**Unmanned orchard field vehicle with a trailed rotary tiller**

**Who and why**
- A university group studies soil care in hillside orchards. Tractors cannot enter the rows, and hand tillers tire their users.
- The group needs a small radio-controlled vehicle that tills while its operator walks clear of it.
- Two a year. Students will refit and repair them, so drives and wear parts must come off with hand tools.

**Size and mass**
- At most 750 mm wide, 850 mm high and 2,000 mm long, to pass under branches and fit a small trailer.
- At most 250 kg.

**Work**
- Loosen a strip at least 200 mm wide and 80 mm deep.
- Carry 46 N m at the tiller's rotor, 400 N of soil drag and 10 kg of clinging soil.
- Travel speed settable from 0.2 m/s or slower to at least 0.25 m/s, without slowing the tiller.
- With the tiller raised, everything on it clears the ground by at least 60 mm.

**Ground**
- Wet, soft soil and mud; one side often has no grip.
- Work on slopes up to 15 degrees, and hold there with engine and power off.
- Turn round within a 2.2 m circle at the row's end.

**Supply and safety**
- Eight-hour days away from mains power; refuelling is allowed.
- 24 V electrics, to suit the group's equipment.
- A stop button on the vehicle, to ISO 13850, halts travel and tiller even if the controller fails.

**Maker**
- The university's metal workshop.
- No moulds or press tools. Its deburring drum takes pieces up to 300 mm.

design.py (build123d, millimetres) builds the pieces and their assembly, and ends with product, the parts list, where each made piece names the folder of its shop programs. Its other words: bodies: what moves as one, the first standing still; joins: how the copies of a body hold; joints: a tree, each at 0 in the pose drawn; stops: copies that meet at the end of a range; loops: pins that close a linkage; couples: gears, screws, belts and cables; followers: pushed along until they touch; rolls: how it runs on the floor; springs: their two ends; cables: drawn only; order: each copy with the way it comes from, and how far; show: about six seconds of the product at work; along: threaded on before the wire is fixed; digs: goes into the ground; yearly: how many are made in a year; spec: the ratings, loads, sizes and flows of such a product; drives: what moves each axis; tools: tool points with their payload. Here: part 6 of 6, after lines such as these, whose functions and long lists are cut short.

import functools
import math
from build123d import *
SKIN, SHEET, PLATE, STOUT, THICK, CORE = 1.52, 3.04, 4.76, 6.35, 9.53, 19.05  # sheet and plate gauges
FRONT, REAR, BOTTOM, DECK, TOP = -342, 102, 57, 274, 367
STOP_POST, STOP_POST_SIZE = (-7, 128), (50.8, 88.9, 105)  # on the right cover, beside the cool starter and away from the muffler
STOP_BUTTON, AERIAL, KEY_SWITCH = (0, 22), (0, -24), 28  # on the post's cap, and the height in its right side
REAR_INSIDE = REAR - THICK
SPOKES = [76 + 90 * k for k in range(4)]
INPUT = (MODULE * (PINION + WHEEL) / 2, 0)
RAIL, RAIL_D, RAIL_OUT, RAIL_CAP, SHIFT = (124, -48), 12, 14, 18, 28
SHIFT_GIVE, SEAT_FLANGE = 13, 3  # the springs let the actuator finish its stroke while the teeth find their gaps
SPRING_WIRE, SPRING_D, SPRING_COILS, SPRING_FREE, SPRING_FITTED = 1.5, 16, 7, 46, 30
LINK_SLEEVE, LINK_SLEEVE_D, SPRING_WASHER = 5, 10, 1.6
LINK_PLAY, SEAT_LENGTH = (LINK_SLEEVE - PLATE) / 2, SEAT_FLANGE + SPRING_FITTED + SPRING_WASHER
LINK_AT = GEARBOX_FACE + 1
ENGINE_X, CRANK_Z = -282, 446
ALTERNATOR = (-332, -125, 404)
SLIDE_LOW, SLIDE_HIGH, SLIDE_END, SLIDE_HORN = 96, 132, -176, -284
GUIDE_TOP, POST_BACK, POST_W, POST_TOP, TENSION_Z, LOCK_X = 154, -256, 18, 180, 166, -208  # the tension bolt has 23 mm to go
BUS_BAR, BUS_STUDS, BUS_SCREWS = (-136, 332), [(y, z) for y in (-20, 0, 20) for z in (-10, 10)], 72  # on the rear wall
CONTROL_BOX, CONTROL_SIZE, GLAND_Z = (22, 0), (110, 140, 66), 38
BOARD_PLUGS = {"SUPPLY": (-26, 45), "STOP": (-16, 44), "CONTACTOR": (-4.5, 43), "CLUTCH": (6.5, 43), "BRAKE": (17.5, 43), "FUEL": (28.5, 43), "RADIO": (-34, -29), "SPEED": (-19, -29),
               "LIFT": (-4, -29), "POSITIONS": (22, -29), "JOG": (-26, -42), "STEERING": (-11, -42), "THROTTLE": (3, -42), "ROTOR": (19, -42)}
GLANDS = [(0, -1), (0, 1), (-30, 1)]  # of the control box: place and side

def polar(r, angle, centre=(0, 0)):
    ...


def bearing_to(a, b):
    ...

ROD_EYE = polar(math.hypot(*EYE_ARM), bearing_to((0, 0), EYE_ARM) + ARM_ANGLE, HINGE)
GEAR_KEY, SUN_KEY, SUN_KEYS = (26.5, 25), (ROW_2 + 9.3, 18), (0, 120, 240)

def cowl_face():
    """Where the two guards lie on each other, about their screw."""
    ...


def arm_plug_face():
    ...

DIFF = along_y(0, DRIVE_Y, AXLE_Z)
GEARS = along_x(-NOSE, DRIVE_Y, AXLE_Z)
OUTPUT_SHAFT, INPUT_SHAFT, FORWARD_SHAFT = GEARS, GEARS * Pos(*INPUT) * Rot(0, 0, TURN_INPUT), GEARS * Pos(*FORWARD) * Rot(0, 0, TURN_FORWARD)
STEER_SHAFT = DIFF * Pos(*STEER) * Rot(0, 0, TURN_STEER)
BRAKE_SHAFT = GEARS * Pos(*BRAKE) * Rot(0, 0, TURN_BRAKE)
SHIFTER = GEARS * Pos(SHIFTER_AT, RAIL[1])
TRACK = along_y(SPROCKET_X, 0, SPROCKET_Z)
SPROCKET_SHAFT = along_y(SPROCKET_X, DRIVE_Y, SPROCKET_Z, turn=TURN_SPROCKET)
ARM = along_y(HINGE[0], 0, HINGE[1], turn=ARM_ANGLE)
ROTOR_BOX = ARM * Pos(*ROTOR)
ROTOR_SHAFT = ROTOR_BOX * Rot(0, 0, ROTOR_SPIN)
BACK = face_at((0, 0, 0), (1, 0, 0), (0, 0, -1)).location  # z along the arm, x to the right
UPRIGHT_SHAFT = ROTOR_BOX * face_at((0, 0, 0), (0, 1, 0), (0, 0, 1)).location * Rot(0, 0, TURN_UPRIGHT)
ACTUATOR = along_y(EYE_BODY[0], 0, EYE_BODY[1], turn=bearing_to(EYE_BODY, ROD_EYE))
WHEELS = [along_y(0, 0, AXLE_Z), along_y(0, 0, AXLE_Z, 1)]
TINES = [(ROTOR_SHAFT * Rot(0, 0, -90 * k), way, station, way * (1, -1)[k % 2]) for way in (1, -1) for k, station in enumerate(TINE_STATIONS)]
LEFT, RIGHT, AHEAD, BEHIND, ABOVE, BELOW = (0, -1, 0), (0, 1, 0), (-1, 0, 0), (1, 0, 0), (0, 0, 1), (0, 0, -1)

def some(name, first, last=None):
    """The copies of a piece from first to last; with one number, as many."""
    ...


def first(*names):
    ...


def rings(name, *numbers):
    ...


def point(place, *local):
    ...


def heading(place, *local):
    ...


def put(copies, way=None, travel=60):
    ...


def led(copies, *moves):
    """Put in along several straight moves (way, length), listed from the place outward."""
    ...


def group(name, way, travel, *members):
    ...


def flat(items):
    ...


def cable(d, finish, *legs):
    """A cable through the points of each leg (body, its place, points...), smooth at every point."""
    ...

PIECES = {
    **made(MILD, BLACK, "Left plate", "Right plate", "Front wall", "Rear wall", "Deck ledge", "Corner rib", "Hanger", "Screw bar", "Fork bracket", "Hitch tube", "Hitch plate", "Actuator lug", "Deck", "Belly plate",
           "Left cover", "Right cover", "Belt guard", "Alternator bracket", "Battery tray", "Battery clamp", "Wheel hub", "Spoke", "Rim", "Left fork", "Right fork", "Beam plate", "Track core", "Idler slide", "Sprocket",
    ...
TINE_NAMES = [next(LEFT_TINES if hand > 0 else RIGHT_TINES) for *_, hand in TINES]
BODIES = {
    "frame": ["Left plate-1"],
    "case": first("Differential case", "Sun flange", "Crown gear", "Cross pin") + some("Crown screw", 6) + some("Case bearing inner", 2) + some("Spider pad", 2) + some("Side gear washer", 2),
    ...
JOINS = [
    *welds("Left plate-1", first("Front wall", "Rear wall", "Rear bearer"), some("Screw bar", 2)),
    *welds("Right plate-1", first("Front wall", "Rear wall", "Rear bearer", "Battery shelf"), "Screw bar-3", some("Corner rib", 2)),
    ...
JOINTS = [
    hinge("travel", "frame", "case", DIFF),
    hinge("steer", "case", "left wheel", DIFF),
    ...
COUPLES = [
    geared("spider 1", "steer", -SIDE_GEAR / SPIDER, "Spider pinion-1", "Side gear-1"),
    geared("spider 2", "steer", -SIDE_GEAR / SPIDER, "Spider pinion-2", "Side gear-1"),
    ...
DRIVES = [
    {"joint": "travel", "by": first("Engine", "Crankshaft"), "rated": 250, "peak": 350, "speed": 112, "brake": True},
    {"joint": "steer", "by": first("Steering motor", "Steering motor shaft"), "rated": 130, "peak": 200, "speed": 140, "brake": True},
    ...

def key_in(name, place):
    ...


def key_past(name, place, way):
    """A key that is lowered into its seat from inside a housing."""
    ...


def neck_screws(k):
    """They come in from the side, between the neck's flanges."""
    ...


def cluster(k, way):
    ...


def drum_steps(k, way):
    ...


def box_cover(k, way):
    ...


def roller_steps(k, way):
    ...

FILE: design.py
def roller_pair(k):
    return roller_steps(2 * k - 1, LEFT) + roller_steps(2 * k, RIGHT)


def wheel_steps(k, way):
    place = WHEELS[k - 1]
    spokes = [put(name, heading(place, *polar(1, a), 0)) for name, a in zip(some("Spoke", 4 * k - 3, 4 * k), SPOKES)]
    return [group(f"wheel {k}", way, 120, put(f"Wheel hub-{k}"), spokes, put(f"Rim-{k}", way, 100), put(f"Tyre-{k}", way, 100)), put(f"Cross bolt-{k}", BEHIND, 70), put(f"Cross nut-{k}", AHEAD, 30)]


def sleeve_steps(k, way):
    stations = list(enumerate(TINES, 1))[4 * k - 4 : 4 * k]
    holders = [put(f"Tine holder-{j}", heading(place, 1, 0, 0)) for j, (place, *_) in stations]
    inward = [-v for v in way]
    tines = [[put(TINE_NAMES[j - 1], heading(place, 1, 0, 0), 80), put(some("Tine bolt", 2 * j - 1, 2 * j), inward, 40)] for j, (place, *_) in stations]
    return [group(f"sleeve {k}", way, 160, put(f"Rotor sleeve-{k}"), holders, tines), put(f"Cross bolt-{k + 2}", heading(ROTOR_SHAFT, 1, 0, 0), 70), put(f"Cross nut-{k + 2}", heading(ROTOR_SHAFT, -1, 0, 0), 30)]


def flap_steps(name, strips, bolt, way):
    numbers = (bolt, bolt + 2 * len(strips) - 1)
    return [put(name, way), put(strips, way), put(some("Flap bolt", *numbers), way), put(some("Flap nut", *numbers), [-v for v in way], 12)]


ARM_BACK, ARM_AHEAD, ARM_UP, ARM_DOWN = [heading(ARM, *way, 0) for way in ((1, 0), (-1, 0), (0, 1), (0, -1))]
CASE_STEPS = [
    put("Differential case-1"), put("Side gear washer-2", LEFT, 80),
    group("right shaft", LEFT, 220, put("Right shaft-1"), key_in("Side gear key-2", DIFF), put("Side gear-2", LEFT), put("Axle clip-5", LEFT)),
    put(some("Spider pinion", 2), LEFT, 80), put(some("Spider pad", 2), LEFT, 80), put("Cross pin-1", BEHIND, 110),
    group("left shaft", LEFT, 80, put("Left shaft-1"), key_in("Side gear key-1", DIFF), put("Side gear-1", RIGHT), put("Axle clip-1", RIGHT)),
    put("Side gear washer-1", LEFT, 400), put("Sun flange-1", LEFT, 400), put("Crown gear-1", RIGHT, 220), put(some("Crown screw", 6), LEFT),
    put(rings("Case bearing", 1), RIGHT, 140), put(rings("Case bearing", 2), LEFT, 370),
]
PLANET_STEPS = [put(some(name, *row), way, 40) for row, way in (((1, 3), RIGHT), ((4, 6), LEFT)) for name in ("Needle bearing", "Planet", "Thrust washer", "Planet clip")]
AXLE_STEPS = [
    put("Bevel housing-1"), group("case", RIGHT, 470, CASE_STEPS),
    group("axle cover", RIGHT, 150, put("Axle cover-1"), put("Axle seal-2", RIGHT)), put(some("Axle cover screw", 6), RIGHT),
    put(some("Ring dowel", 2), LEFT), put("Ring gear-1", LEFT, 340), put(some("Ring screw", 8), LEFT),
    group("carrier", LEFT, 340, put("Carrier-1"), put("Carrier bush-1", LEFT), put(some("Planet pin", 3), LEFT), PLANET_STEPS),
    [key_past(f"Sun key-{k}", DIFF * Rot(0, 0, a), LEFT) for k, a in enumerate(SUN_KEYS, 1)], put("Sun-1", LEFT, 310), put("Axle clip-2", LEFT, 290),
    group("steering ring", LEFT, 310, put("Steering gear-1"), put(rings("Ring bearing", 1), LEFT), put("Bore clip-1", LEFT), put(some("Ring dowel", 3, 4), RIGHT), put("Ring gear-2", RIGHT),
          put(some("Ring screw", 9, 16), RIGHT)),
    put(some("Axle clip", 3, 4), LEFT, 280), put(some("Dowel", 2), LEFT),
    group("planet housing", LEFT, 340, put("Planet housing-1"), put(rings("Left shaft bearing", 1), RIGHT, 90), put("Axle seal-1", LEFT), put("Stub bearing-1", LEFT, 90)),
    put(some("Housing screw", 5), LEFT, 110), put(some("Case plug", 2), BELOW), put(some("Breather", 2), BEHIND),
    group("steering motor", LEFT, 90, put(first("Steering motor", "Steering motor shaft")), group("steering pinion", RIGHT, 60, put("Steering pinion-1"), put("Pinion stub-1", RIGHT)),
          put("Pinion set screw-1", heading(STEER_SHAFT, 0, 1, 0), 30)),
    put(some("Motor screw", 4), LEFT, 160),
]
FORK_WAY = heading(GEARS, *polar(1, bearing_to(INPUT, RAIL)), 0)
GEARBOX_STEPS = [
    group("output shaft", AHEAD, 90, put("Output shaft-1"), put(rings("Pinion bearing", 1), BEHIND), put("Drive pinion-1", BEHIND), put("Pinion clip-1", BEHIND)),
    put("Pinion spacer-1", AHEAD, 180),
    group("rear case", AHEAD, 160, put("Gearbox rear-1"), put("Rail cap-1", BEHIND), put(rings("Gearbox bearing", 1), AHEAD, 90), put(rings("Brake bearing", 1), AHEAD, 90), put("Case plug-3", BELOW)),
    put(some("Nose screw", 4), AHEAD, 100), key_past("Output gear key-1", OUTPUT_SHAFT, AHEAD), put("Output gear-1", AHEAD, 160),
    group("input shaft", AHEAD, 150, put("Input shaft-1"), cluster(1, BEHIND), put("Cluster shim-1", BEHIND), put("Cluster clip-1", BEHIND), key_in("Input key-1", INPUT_SHAFT)),
    cluster(2, AHEAD), put("Cluster shim-2", AHEAD), put("Output clip-1", AHEAD), put("Brake shaft-1", AHEAD, 140),
    group("slider", AHEAD, 230, put("Sliding pinion-1"), put("Shift collar-1", BEHIND), put("Shift fork-1", FORK_WAY), put("Shift rail-1", AHEAD, 180), put("Fork set screw-1", FORK_WAY, 30),
          put("Rail clip-1", AHEAD, 70)),
    put("Output clip-2", AHEAD), key_in("Output key-1", OUTPUT_SHAFT), put("Transfer gear-1", AHEAD), put("Output clip-3", AHEAD), put("Input clip-1", AHEAD, 100), put(some("Dowel", 3, 4), AHEAD),
    group("front case", AHEAD, 160, put("Gearbox front-1"), [put(rings(*bearing), BEHIND, 90) for bearing in (("Gearbox bearing", 2), ("Input bearing", 1), ("Brake bearing", 2))],
          group("forward shaft", BEHIND, 350, put("Forward shaft-1"), put(rings("Gearbox bearing", 3), BEHIND), put("Forward clip-2", BEHIND), key_in("Forward key-1", FORWARD_SHAFT),
                put("Transfer gear-2", BEHIND), put("Forward clip-1", BEHIND)),
          group("reverse idler", BEHIND, 70, put("Reverse idler-1"), put("Idler wheel-1", AHEAD), put("Idler bush-1", BEHIND)), put("Idler pin-1", BEHIND, 100)),
    put(some("Gearbox screw", 6), AHEAD, 110), put([*some("Gearbox seal", 2), "Rail seal-1"], AHEAD, 80), put("Forward seal-1", AHEAD, 280), put("Speed sensor-1", LEFT),
    key_in("Brake key-1", BRAKE_SHAFT), put(first("Brake", "Brake disc"), AHEAD), put(some("Brake screw", 2), AHEAD), key_in("Input key-2", INPUT_SHAFT),
    put(first("Clutch", "Clutch rotor", "Clutch armature"), AHEAD, 80), put(some("Clutch screw", 3), AHEAD), put("Input clip-2", AHEAD),
    put(first("Shift actuator", "Shift actuator rod"), LEFT, 30), put(first("Rail sensor", "Rail sensor rod"), LEFT, 30), put(some("Shifter screw", 4), LEFT, 30),
    group("shift link", AHEAD, 100, put("Seat screw-1"),
          [put(name, BEHIND, 100) for name in ("Spring seat-2", "Shift spring-2", "Seat washer-2", "Link sleeve-1", "Shift link-1", "Seat washer-1", "Shift spring-1", "Spring seat-1")]),
    put(first("Link screw", "Sensor rod screw"), AHEAD, 20),
]
BODY_STEPS = [
    put("Left plate-1"), put(first("Front wall", "Rear wall", "Rear bearer"), RIGHT), put(some("Screw bar", 2), RIGHT), put("Right plate-1", RIGHT), put(some("Screw bar", 3, 4), ABOVE),
    put(first("Hanger", "Deck ledge"), AHEAD), put(some("Corner rib", 2), LEFT), put(some("Guard nut", 3), BEHIND), put("Battery shelf-1", RIGHT), put("Battery tray-1", ABOVE),
    put("Lift plug-1", AHEAD), put("Lift plug nut-1", BEHIND), put(some("Fork bracket", 2), AHEAD), put(["Hitch tube-1", *some("Actuator lug", 2)], BEHIND), put("Hitch plate-1", BEHIND),
    group("drive", BELOW, 260, AXLE_STEPS, GEARBOX_STEPS), put([*some("Gearbox bolt", 3), "Breather-3"], RIGHT), put(some("Hanger bolt", 2), LEFT, 30),
    put(first("Flange bearing", "Flange bearing ring"), LEFT, 100), put(["Flange bearing-2", "Flange bearing ring-2"], RIGHT, 100),
    put(some("Collar screw", 2), BEHIND, 120), put(some("Bearing bolt", 2), LEFT), put(some("Bearing bolt", 3, 4), RIGHT), put(some("Bearing nut", 2), RIGHT, 25),
    put("Belly plate-1", BELOW, 30), put(some("Belly screw", 5), BELOW, 30),
    {"group": "deck", "steps": [put("Deck-1"), put(some("Weld nut", 3), RIGHT, 20), put(some("Weld nut", 4, 5), LEFT, 20), put(["Front bearer-1", *some("Bracket nut", 2)], BELOW),
                                put("Edge nut-1", ABOVE), put(some("Edge trim", 2), ABOVE)]},
    led("@deck", (ABOVE, 45), (AHEAD, 450)), put("Bolt strip-1", LEFT), put([*some("Deck bolt", 3), "Edge bolt-1"], LEFT), put("Deck shim-1", ABOVE), put(some("Deck bolt", 4, 5), RIGHT),
    put(some("Ledge screw", 4), ABOVE),
    led("Rotor driver-1", (LEFT, 20), (ABOVE, 120)), put(some("Module screw", 15, 16), LEFT, 50), put("Heat sink-1", RIGHT), put(some("Heat sink screw", 2), RIGHT),
    put(first("Steering driver", "Lift driver", "Contactor", "Main fuse") + some("Cable clip", 6), ABOVE, 120), put(some("Module screw", 14), ABOVE, 120),
    put(first("Branch fuse", "Bus bar"), AHEAD, 40), put(some("Branch fuse screw", 2) + some("Bus bar screw", 2), AHEAD, 40), put("Isolator-1", LEFT, 45), put("Isolator nut-1", RIGHT),
    group("control box", ABOVE, 120, put("Control box-1"), put("Gland-1", LEFT), put(some("Gland", 2, 3), RIGHT)), put(some("Control box screw", 4), ABOVE, 80),
    put("Controller board-1", ABOVE, 80), put(some("Board screw", 4), ABOVE, 80), group("lid", ABOVE, 60, put("Control lid-1"), put("Radio receiver-1", BELOW)), put(some("Lid screw", 4), ABOVE),
    put("Front grommet-1", AHEAD, 20), put(first("Rear gland", "Rotor gland"), BEHIND, 20),
    put(some("Jog button", 2), LEFT), led(some("Jog button nut", 2), (RIGHT, 22), (ABOVE, 120)),
]
CRAWLER_STEPS = [
    group("track neck", AHEAD, 140, put("Box neck-1"), put("Neck seal-1", BEHIND), put(rings("Neck bearing", 1), AHEAD)),
    put("Box pinion-1", AHEAD), put("Pinion clip-2", AHEAD), put("Bevel box-1", AHEAD, 80), neck_screws(1), put(some("Box plug", 2), AHEAD),
    group("sprocket shaft", LEFT, 120, put("Sprocket shaft-1"), key_in("Box key-1", SPROCKET_SHAFT), put("Box wheel-1", RIGHT, 100), put(some("Sprocket clip", 2), RIGHT, 80), put("Sprocket clip-3", LEFT, 140)),
    box_cover(1, LEFT), box_cover(2, RIGHT), put(some("Stop spacer", 4), LEFT), put("Stop plate-1", LEFT, 120), put(some("Stop plate screw", 4), LEFT),
    put(some("Fork dowel", 2), RIGHT), put("Right fork-1", RIGHT), put(some("Fork screw", 4) + some("Fork bolt", 4, 8), RIGHT),
    group("right frame", LEFT, 120, put("Beam plate-2"), put("Frame hub-1", RIGHT), put(rings("Frame bearing", 2), LEFT), put(some("Hub screw", 7, 12), RIGHT), drum_steps(2, RIGHT)),
    put("Sprocket clip-4", LEFT, 80), key_past("Sprocket key-1", SPROCKET_SHAFT, LEFT), group("sprocket", LEFT, 80, put("Sprocket hub-1"), put("Sprocket-1", LEFT)), put("Sprocket clip-5", LEFT),
    group("core", LEFT, 100, put("Track core-1"), put(some("Roller axle", 3), LEFT, 80), [roller_pair(k) for k in (1, 2, 3)],
          group("slide", AHEAD, 100, put("Idler slide-1"), put("Roller axle-4", LEFT, 80), roller_pair(4)),
          {"group": "tension bolt", "steps": [put("Tension bolt-1"), put("Tension nut-1", AHEAD)]}, led("@tension bolt", (BEHIND, POST_BACK - SLIDE_HORN + 0.5), (ABOVE, 60)), put("Slide set screw-1", ABOVE, 30)),
    group("left frame", LEFT, 70, put("Beam plate-1"), put("Lift trunnion-1", LEFT), put(rings("Frame bearing", 1), RIGHT), put(some("Hub screw", 6), LEFT), drum_steps(1, LEFT), key_in("Trunnion key-1", TRACK)),
    put(some("Beam bolt", 4), LEFT), put(some("Beam nut", 4), RIGHT),
    {**put("Track-1"), "in_place": "wound"},  # the endless track is worked on from the left with the idler drawn back
    put(first("Lift reducer", "Lift reducer output", "Lift gearhead", "Lift motor"), LEFT, 100), put("Left fork-1", LEFT),
    put(some("Reducer screw", 4) + some("Bright fork bolt", 2) + some("Fork bolt", 3), LEFT),
]
ENGINE_STEPS = [
    group("engine", ABOVE, 200, put(first("Engine", "Crankshaft", "Fan housing", "Recoil starter", "Fuel tank", "Air cleaner", "Muffler", "Governor servo", "Injection pump", "Dipstick", "Drain plug", "Release lever")),
          put("Engine pulley-1", AHEAD, 70), put("Crank washer-1", AHEAD), put("Crank bolt-1", AHEAD)),
    [led(some("Engine bolt", 4)[k::2], (ABOVE, 60), (way, 150)) for k, way in enumerate((LEFT, RIGHT))],
    group("left cover", LEFT, 220, put("Left cover-1"), put("Cover tab-1", LEFT)),
    group("right cover", RIGHT, 220, put("Right cover-1"), put("Stop post-1", ABOVE), put("Post cap-1", ABOVE), put(first("Stop button", "Aerial"), ABOVE),
          put(first("Stop button nut", "Aerial nut"), BELOW, 120), put("Key switch-1", RIGHT), led("Key switch nut-1", (LEFT, 34), (BELOW, 60))),
    put(some("Cover screw", 9), ABOVE), put("Cover tab screw-1", LEFT),
    {**put("Alternator belt-1"), "in_place": "wound"},  # it is hung on the engine's pulley, and the alternator's pulley is hooked into its loop
    {"group": "alternator", "steps": [put("Alternator bracket-1"), put(first("Alternator", "Alternator rotor"), AHEAD, 70), put(some("Alternator bolt", 2), BEHIND)]},
    led("@alternator", ((0, *polar(1, bearing_to(ALTERNATOR[1:], (0, CRANK_Z)))), 20), (AHEAD, 50), (LEFT, 200)),
    put(some("Bracket bolt", 2), ABOVE, 30),
    group("alternator guard", LEFT, 340, put("Alternator guard-1"), put("Guard top nut-1", heading(cowl_face(), 0, 0, -1), 20)), put(some("Alternator guard screw", 2), BEHIND, 20), put("Charging clamp-1", LEFT),
    led("Gearbox pulley-1", (AHEAD, 50), (ABOVE, 450)), put(some("Pulley screw", 3), AHEAD),
    {**put(some("Drive belt", 2)), "in_place": "wound"},  # they go down through the deck, and by the open hatch are rolled over the pulley's rim, 9.9 from the forward shaft
    put("Belt hatch-1", AHEAD, 30), put(some("Hatch bolt", 3), AHEAD, 30),
    group("belt guard", AHEAD, 70, put("Belt guard-1"), {"group": "tensioner", "steps": flat([put("Tensioner stub-1"), roller_steps(9, BEHIND)])},
          led("@tensioner", (LEFT, 20), (BEHIND, 70)), put("Tensioner washer-1", AHEAD), put("Tensioner bolt-1", AHEAD)),
    put(some("Guard bolt", 3), AHEAD, 30), put("Guard top screw-1", heading(cowl_face(), 0, 0, 1), 30),
    wheel_steps(1, LEFT), wheel_steps(2, RIGHT),
    put(some("Battery rod", 2), ABOVE), put(some("Battery nut", 3, 4), BELOW, 30), led("Battery-1", (ABOVE, 10), (RIGHT, 200)), put("Battery clamp-1", ABOVE), put(some("Battery nut", 2), ABOVE),
]
TILLER_STEPS = [
    group("clevis", BEHIND, 60, put("Clevis back-1"), put(some("Clevis cheek", 2), BEHIND)), put(some("Hitch bolt", 4), BEHIND, 130),
    group("tiller", ARM_BACK, 120, put("Bevel box-2"),
          group("upright", ARM_UP, 80, put("Upright shaft-1"), put("Upright clip-1", ARM_DOWN), put(rings("Neck bearing", 2), ARM_DOWN), put("Box pinion-2", ARM_DOWN), put("Pinion clip-3", ARM_DOWN),
                put("Box neck-2", ARM_UP, 170), key_in("Motor key-1", UPRIGHT_SHAFT)),
          neck_screws(2), put(some("Box plug", 3, 4), ARM_DOWN),
          group("rotor shaft", LEFT, 200, put("Rotor shaft-1"), key_in("Box key-2", ROTOR_SHAFT), put("Box wheel-2", RIGHT, 180), put(some("Rotor clip", 2), RIGHT, 160), put("Rotor clip-3", LEFT, 140)),
          box_cover(3, LEFT), box_cover(4, RIGHT), put(some("Box screw", 4), LEFT), put(some("Box screw", 5, 8), RIGHT),
          group("arm", ARM_AHEAD, 40, put("Arm tube-1"), put("Knuckle-1", ARM_AHEAD), put("Arm flange-1", ARM_BACK), put(some("Horn", 2), ARM_UP), put("Shank lug-1", ARM_DOWN),
                put(some("Strut nut", 2), RIGHT), put("Strut nut-3", LEFT)),
          [led(some("Flange screw", 4)[k::2], (ARM_AHEAD, 24), (way, 200)) for k, way in enumerate((LEFT, RIGHT))],
          put(first("Actuator", "Actuator rod"), ABOVE, 200), put("Eye pin-2", LEFT, 100), put("Eye clip-2", ABOVE, 200),
          group("guard", RIGHT, 200, put("Guard web-1"), put("Arm flange-2", ARM_AHEAD), put("Guard tube-1", LEFT), put("Guard strap-1", RIGHT), put("Guard stub-1", LEFT)),
          [led(some("Flange screw", 5, 8)[k::2], (ARM_BACK, 24), (way, 200)) for k, way in enumerate((RIGHT, LEFT))],
          group("junction", RIGHT, 150, put("Junction housing-1"), put(some("Tab nut", 2), ARM_AHEAD, 100), put("Rotor junction-1", ARM_AHEAD, 80),
                led(some("Junction screw", 2), (LEFT, 16), (ARM_AHEAD, 100)), put(some("Junction nut", 2), RIGHT), put("Screen bolt-1", LEFT), led("Screen nut-1", (RIGHT, 12), (ARM_DOWN, 60))),
          put(some("Strut bolt", 2), RIGHT),
          group("shank", ARM_DOWN, 150, put("Shank-1"), put("Share-1", ARM_DOWN)), put(some("Shank bolt", 2), LEFT), put("Arm plug-1", heading(ARM * BACK * arm_plug_face().location, 0, 0, 1), 30),
          sleeve_steps(1, LEFT), sleeve_steps(2, RIGHT),
          put(first("Rotor motor", "Rotor motor output"), ARM_UP, 90), group("saddle", ARM_UP, 60, put("Hood saddle-1"), put(some("Hood nut", 4), ARM_DOWN)), put(some("Head screw", 4), ARM_UP, 130),
          group("hood", ARM_UP, 200, put("Hood-1"), put(first("Hood front", "Hood rear"), ARM_DOWN, 160), put("Hood stay-1", ARM_DOWN, 100), put("Hood grommet-1", ARM_AHEAD),
                put(some("Roof bolt", 2), ARM_UP), put(["Roof stud-1", *some("Roof nut", 2)], ARM_DOWN), put("Roof nut-3", ARM_UP),
                flap_steps("Side flap-1", some("Flap strip", 2), 1, LEFT), flap_steps("Side flap-2", some("Flap strip", 3, 4), 5, RIGHT),
                flap_steps("Rear flap-1", some("Flap strip", 5, 6), 9, ARM_BACK), flap_steps("Front flap-1", ["Front strip-1"], 13, ARM_AHEAD)),
          put(some("Hood bolt", 4), ARM_UP), put(some("Tab screw", 2), ARM_BACK, 20), led("Strut bolt-3", (LEFT, 13), (ARM_AHEAD, 100))),
    put("Hinge pin-1", LEFT, 120), put("Hinge clip-1", RIGHT, 20), put("Eye pin-1", LEFT, 100), put("Eye clip-1", ABOVE, 100),
]

# Supply: the 28 V 80 A alternator (100 A fuse, 16 mm2) and the 24 V battery (isolator, 125 A fuse, 25 mm2 out and back) meet at the main fuse block, which feeds
# the branch fuses through the contactor. Each return has its own stud on the 250 A bus bar: battery, alternator, the three drivers and the board.
# The alternator turns 2.4 times as fast as the engine: 74 A at the slowest travel (4300 rpm), which carries rotor, steering and controller; the battery gives the peaks.
# The battery limits its own charge to 10 A. The alternator's avalanche diodes take a load dump, under 58 V; the board's parts bear that, and its suppressor opens at 60 V.
# The charging lead has the 30 A fuse; the 5 A fuse feeds the controller through the key switch. Single cores: d 10 is 25 mm2, d 8 is 16 mm2, d 6 is 6 mm2.
#   24 V, 50 A (98 A peak), 70 A fuse: rotor driver -> junction on the arm -> rotor motor and its Hall sensors (3 x 10 mm2 and 5 signal cores)
#   24 V, 20 A (31 A peak), 30 A fuse: steering driver -> steering motor, its brake and encoder (hybrid cable, 3 x 4 mm2)
#   24 V, 3 x 5 A, 20 A fuse: lift driver -> track lift motor (through the plug), tiller actuator, shift actuator, each with its end switches
#   24 V, 4 A: controller board -> contactor coil, clutch, travel brake, fuel stop solenoid, governor servo, speed sensor
#   5 V, 0.5 A from the board's converter: processor, radio receiver (coaxial lead to the aerial on the stop post), jog buttons, shift rail sensor, the drivers' inputs
# The stop button lies in the 24 V feed of the four coils: it drops the contactor, opens the clutch, sets the brake and cuts the fuel.
HERE, RUBBER = Pos(), "black rubber"


def on_frame(*points):
    return "frame", HERE, *points


def in_post(*points):
    return [(STOP_POST[0] + x, STOP_POST[1] + y, TOP + SHEET + z) for x, y, z in points]

def on_stud(k):
    return REAR_INSIDE - 24, *[a + b for a, b in zip(BUS_BAR, BUS_STUDS[k])]


def wrapped(lead, *wraps):
    """A cable with its ties, tapes and connectors: (its point, diameter, length, finish)."""
    def wrap(k, d, length, finish):
        body, spot, way = lead["through"][k]
        return cable(d, finish, (body, HERE, *[Vector(spot) + Vector(way) * end * length / 2 for end in (-1, 1)]))

    return [lead, *[wrap(*sizes) for sizes in wraps]]


def board_lead(plug, gland, slot, *beyond):
    """From a plug of the board, through one of the seven holes of a gland, to the points beyond."""
    place, side = GLANDS[gland]
    x, y = [a + b for a, b in zip(CONTROL_BOX, BOARD_PLUGS[plug])]
    gx, gz = polar(3.7 * (slot > 0), 60 * slot, (CONTROL_BOX[0] + place, DECK + GLAND_Z))
    arch = [((2 * x + gx) / 3, y + 24 * side, DECK + GLAND_Z + 4)] * (side * y < 0)
    lead = cable(3.5, RUBBER, on_frame((x, y, DECK + 19), *arch, *[(gx, side * out, gz) for out in (62, 96)], *beyond))
    for k, way in ((0, ABOVE), (len(arch) + 1, (0, side, 0)), (len(arch) + 2, (0, side, 0))):
        lead["through"][k][2] = list(way)
    return lead


CABLES = [
    *wrapped(cable(16, RUBBER, on_frame((-350, -168, 355), (-408, -160, 332), (-438, -110, 302), (-408, -66, 266), (-376, -60, 253), (-352, -60, 250), (-326, -60, 250), (-270, -44, 239), (-216, -43, 238))),
             (2, 20, 22, "#c9bfa5 plastic"), (4, 26, 22, "#8e3f5c plastic")),  # alternator's conduit
    cable(8, RUBBER, on_frame((-216, -46, 236), (-184, -61, 230), (-150, -112, 232), (-122, -159, 256), (-100, -164, 296), (-62, -160, 336), (0, -142, 346), on_stud(3))),  # its return
    cable(8, "red rubber", on_frame((-216, -42, 238), (-181, -48, 240), (-146, -90, 238), (-122, -134, 262), (-98, -147, 306), (-57, -150, 322), (-31, -149, 313), (-16, -150, 300))),  # its plus to the fuse
    cable(10, "red rubber", on_frame((-198, 230, 407), (-186, 203, 400), (-184, 143, 372), (-177, 128, 337), (-167, 133, 316), (-150, 159, 296))),  # battery to isolator
    cable(10, "red rubber", on_frame((-130, 159, 296), (-123, 131, 290), (-113, 90, 282), (-112, 70, 281.6), (-112, -70, 281.6), (-110, -101, 286), (-98, -126, 307), (-67, -133, 327), (-44, -134, 325),
                                     (-16, -132, 300))),  # isolator to fuse
    cable(10, RUBBER, on_frame((-198, 306, 407), (-163, 277, 404), (-146, 207, 384), (-128, 156, 333), (-100, 117, 292), (-94, 89, 283), (-94, 70, 281.6), (-94, -70, 281.6), (-91, -90, 284), (-80, -110, 294),
                               (-40, -128, 336), (14, -151, 334), on_stud(1))),  # battery's return
    cable(10, "red rubber", on_frame((-8, -129, 300), (-8, -112, 336), (-8, -66, 354), (-8, 90, 356), (-10, 126, 348), (-10, 142, 324))),  # fuse to contactor
    cable(10, "red rubber", on_frame((6, 146, 316), (36, 142, 326), (66, 134, 334))),  # contactor to branch fuses
    cable(8, "red rubber", on_frame((66, 124, 346), (30, 136, 352), (-10, 146, 354), (-46, 144, 350), (-62, 161, 344))),  # to the rotor driver
    cable(6, "red rubber", on_frame((76, 95, 340), (72, 72, 349), (70, -50, 350), (72, -88, 334), (76, -106, 302))),  # to the steering driver
    cable(6, "red rubber", on_frame((78, 124, 324), (76, 128, 310), (74, 132, 298))),  # to the lift driver
    cable(8, RUBBER, on_frame((-74, 161, 332), (-52, 134, 336), (-12, 112, 338), (24, 66, 347), (32, -60, 347), (45, -98, 345), on_stud(5))),  # return of the rotor driver
    cable(6, RUBBER, on_frame((56, 112, 298), (54, 100, 330), (56, 60, 349), (52, -56, 349), (52, -96, 330), on_stud(4))),  # return of the lift driver
    cable(6, RUBBER, on_frame((36, -158, 302), (48, -157, 314), on_stud(0))),  # return of the steering driver
    cable(3.5, RUBBER, on_frame((2, -138, 300), (6, -121, 332), (3, -66, 346), (3, 66, 346), (5, 104, 354), *in_post((8, -12, 8), (2, -1, KEY_SWITCH - 5), (0, 11, KEY_SWITCH)))),  # fuse to key switch and back
    cable(13, "orange rubber", on_frame((28, -105, 290), (-6, -113, 305), (-69, -136, 303), (-98, -146, 274), (-108, -156, 238))),  # steering motor
    cable(3.5, RUBBER, on_frame((-10, -29, 294), (-16, -33, 312), (-18, -36, 331))),  # radio receiver
    cable(3, RUBBER, on_frame((-4, -23, 330), (-6, 20, 322), (-8, 60, 312), (-8, 98, 312), (-24, 110, 326), (-24, 106, 354), *in_post((-8, AERIAL[1], 30), (*AERIAL, 94)))),  # aerial
    board_lead("SUPPLY", 0, 3, (12, -115, 312), (-2, -130, 300)),  # from the key switch's terminal on the fuse block
    board_lead("SUPPLY", 0, 5, (32, -122, 313), on_stud(2)),  # its return
    board_lead("FUEL", 0, 2, (4, -116, 322), (-26, -142, 326), (-48, -174, 304), (-74, -186, 290)),  # into the conduit of the fuel stop solenoid
    board_lead("JOG", 0, 4, (20, -130, 314), (22, -154, 309), (26, -176, 305)),
    board_lead("JOG", 0, 0, (10, -122, 314), (-16, -146, 308), (-18, -176, 305)),
    board_lead("STEERING", 0, 6, (30, -114, 311), (38, -128, 302)),
    board_lead("SPEED", 0, 1, (6, -114, 320), (-50, -122, 316), (-86, -130, 284), (-108, -128, 258), (-130, -100, 210), (-164, -66, 162), (-169, -44, 155)),
    board_lead("STOP", 1, 1, (20, 118, 326), (12, 128, 358), *in_post((16, 6, 28), (4, 18, 58), (*STOP_BUTTON, 74))),
    board_lead("CONTACTOR", 1, 0, (17, 118, 312), (6, 136, 306)),
    board_lead("LIFT", 1, 5, (28, 114, 307), (36, 128, 298)),
    board_lead("POSITIONS", 1, 6, (36, 114, 310), (54, 124, 298)),
    board_lead("ROTOR", 1, 2, (6, 116, 320), (-30, 126, 324), (-54, 161, 320)),
    board_lead("THROTTLE", 2, 2, (-28, 118, 314), (-90, 140, 322), (-156, 146, 360), (-186, 132, 384)),
    board_lead("CLUTCH", 2, 4, (-30, 116, 302), (-70, 132, 288), (-100, 132, 266), (-120, 96, 256), (-126, 16, 246), (-156, -14, 244), (-250, -14, 245), (-268, -2, 240), (-271, 18, 220), (-270, 36, 195)),
    board_lead("BRAKE", 2, 5, (-28, 122, 302), (-70, 138, 290), (-104, 137, 266), (-125, 96, 256), (-131, 20, 247), (-158, -9, 245), (-246, -9, 245), (-274, 20, 240), (-284, 80, 230), (-284, 118, 224)),
    cable(5, RUBBER, on_frame((26, 112, 286), (-18, 115.6, 281.6), (-34, 115.6, 281.6), (-50, 116, 281.6), (-78, 130, 276), (-98, 122, 260), (-112, 60, 256), (-118, -10, 252), (-120, -42, 214), (-122, -44, 150), (-134, -40, 124))),  # shift actuator
    cable(3, RUBBER, on_frame((-122, -46, 150), (-140, -58, 142), (-186, -60, 142), (-200, -47, 145))),  # its branch to the rail's sensor
    cable(7, RUBBER, on_frame((26, 122, 282), (-18, 121.4, 281.6), (-34, 121.4, 281.6), (-48, 122.4, 281.6), (-74, 146, 280), (-100, 162, 268), (-130, 132, 259), (-134, 40, 258), (-136, -30, 246), (-170, -42, 226), (-270, -42, 220), (-306, -44, 216),
                              (-322, -58, 214), (-326, -76, 214))),  # to the plug
    *wrapped(cable(10, RUBBER, on_frame((-394, -84, 214), (-426, -112, 212), (-434, -176, 202), (-454, -210, 164), (-500, -208, 138), (-550, -212, 152), (-566, -204, 194), (-567, -175, 244), (-566, -154, 298), (-537, -147, 319))),
             *[(k, 12, 4, "white") for k in (2, 4, 6)]),  # track lift motor
    cable(6, RUBBER, on_frame((-394, -84, 223), (-430, -108, 221), (-443, -176, 208), (-464, -210, 172), (-503, -210, 156), (-540, -212, 166), (-556, -203, 198), (-558, -175, 244), (-557, -156, 292), (-537, -149, 313))),  # its end switches
    *wrapped(cable(12, RUBBER, on_frame((-74, -186, 290), (-100, -180, 287), (-131, -186, 282), (-148, -186, 281.6), (-172, -186, 282), (-216, -182, 294), (-226, -160, 324), (-196, -152, 356), (-178, -150, 404),
                                        (-208, -138, 430), (-240, -138, 398), (-268, -134, 422), (-272, -122, 464), (-272, -92, 471))), *[(k, 14, 4, "white") for k in (7, 9, 10)]),  # fuel stop solenoid
    *[cable(2.5, "white", on_frame(*ends)) for ends in (((-238, -145, 398), (-181, -162, 369)), ((-196, -159, 352), (-232, -168, 353)), ((-222, -152, 390), (-196, -172, 331)),
                                                        ((-272, -189, 300), (-288, -176, 444)))],  # the tails of the ties
    cable(4, RUBBER, on_frame((-185, -128, 464), (-189, -131, 448), (-198, -140, 432))),  # its branch to the injection pump
    cable(5, "#8d9297 plastic", on_frame((-252, -106, 338), (-248, -150, 332), (-238, -176, 308), (-220, -184, 297))),  # its earth, on the crankcase
    cable(11, RUBBER, on_frame((-194, -136, 496), (-240, -140, 486), (-284, -140, 490), (-296, -140, 524), (-266, -140, 548))),  # fuel hose
    cable(5, "steel", on_frame((-185, -128, 530), (-200, -128, 541), (-238, -122, 522), (-274, -96, 530), (-274, -68, 600), (-262, -60, 668))),  # injection pipe
    cable(6, RUBBER, on_frame((50, 96, 298), (64, 93, 310), (86, 92, 312), (110, 92, 312), (132, 92, 312), (164, 80, 330), (206, 56, 376)),
          ("actuator", ACTUATOR, (73, 105, -36), (44, 127, -28), (3, 122, -18), (-20, 104, -10), (-23, 74, -6), (-4, 62, -2), (4, 88, 0))),  # tiller actuator
    *wrapped(cable(4, RUBBER, ("actuator", ACTUATOR, (4, 92, 2), (-9, 100, 5), (3, 108, 8), (20, 108, 14), (50, 98, 24), (76, 85, 32), (93, 60, 31), (92, 38, 14), (80, 27, 0))), (2, 9, 14, "red plastic")),  # its position sensor
    cable(18, RUBBER, on_frame((-30, 172, 337), (30, 170, 336), (90, 170, 336), (124, 170, 336), (134, 170, 336), (176, 178, 328), (215, 195, 306), (245, 210, 272), (267, 212, 229),
                               (277, 192, 186), (276, 151, 162)),
          ("arm", ARM, (14, -41, -105), (-5, -10, -74), (-21, 34, -66), (-27, 82, -71), (-18, 127, -84), (-8, 149, -89), (6, 168, -92))),  # rotor driver to the junction: its loop beside the hinge flexes on over 3.5 diameters
    cable(18, "orange rubber", ("arm", ARM, (48, 180, -92), (76, 180, -92), (160, 194, -86), (250, 192, -84), (304, 178, -68), (322, 168, -39))),  # rotor motor
    cable(6, RUBBER, on_frame((-264, -176, 282), (-230, -172, 279), (-160, -154, 279), (-104, -151, 284), (-60, -162, 290), (-22, -158, 292))),  # charging clamp to fuse
    cable(1.5, "white", on_frame((-196, -186, 284), (-186, -203, 272), (-157, -203, 224), (-144, -203, 177), (-165, -203, 134), (-180, -203, 177), (-157, -205, 224), (-104, -203, 251))),  # tie cord
]

product = {
    "name": "Orchard field working vehicle",
    "yearly": 2,  # a research prototype
    "pieces": PIECES,
    "bodies": BODIES,
    "joins": JOINS,
    "joints": JOINTS,
    "couples": COUPLES,
    "springs": [{"copy": f"Shift spring-{k}", "from": ["shift rod", point(SHIFTER, 0, 0, face + way * SPRING_FITTED)], "to": [f"seat washer {k}", point(SHIFTER, 0, 0, face)]}
                for k, face, way in ((1, LINK_AT - LINK_PLAY - SPRING_WASHER, -1), (2, LINK_AT + PLATE + LINK_PLAY + SPRING_WASHER, 1))],
    "followers": [{"joint": f"seat washer {k}", "between": [f"Seat washer-{k}", "Shift link-1"], "toward": -1} for k in (1, 2)],
    "stops": [{"joint": f"seat washer {k}", "at": SHIFT_GIVE - LINK_PLAY, "between": [f"Seat washer-{k}", f"Spring seat-{k}"]} for k in (1, 2)],
    "loops": [{"between": ["actuator rod", "arm"], "at": [ROD_EYE[0], 0, ROD_EYE[1]], "axis": LEFT}],
    # Each wheel turns by travel and, the two in opposite senses, by steering; the track runs on the ground too
    "rolls": {"along": AHEAD, "wheels": [["travel", "Tyre-1"], ["travel", "Tyre-2"]], "driven_by": "travel"},
    "drives": DRIVES,
    "tools": [{"on": "Rotor shaft-1", "at": point(ROTOR_BOX, 0, 0, 0), "payload_kg": 10}],  # soil that clings to the rotor and hood
    "digs": [*TINE_NAMES, *first("Share", "Shank", "Guard web", "Guard tube"), *some("Tine holder", 8), *some("Tine bolt", 16),
             "Bevel box-2", *some("Box cover", 3, 4), *some("Box plug", 3, 4), *some("Arm flange", 2)],
    "cables": CABLES,
    "order": flat([BODY_STEPS, CRAWLER_STEPS, ENGINE_STEPS, TILLER_STEPS]),
    "show": [
        {"move": {"tiller lift": 35, "track lift": 20}, "seconds": 1},
        {"move": {"steer": 120}, "seconds": 1},
        {"move": {"steer": 0, "track lift": 0, "rotor": 360}, "seconds": 1},
        {"move": {"tiller lift": -12, "rotor": 900}, "seconds": 1},
        {"move": {"travel": 180, "rotor": 2160}, "seconds": 2, "steady": True},
        {"move": {"tiller lift": 25, "travel": 220, "rotor": 2520}, "seconds": 1},
    ],
    "spec": {
        "grams": 195000,
        "volts": 24,
        "loads": [{"joint": "rotor", "newton_metres": 46}, {"on": "Share-1", "newtons": 400, "way": BEHIND}],  # the rotor's rated torque, and the soil's drag
    },
}
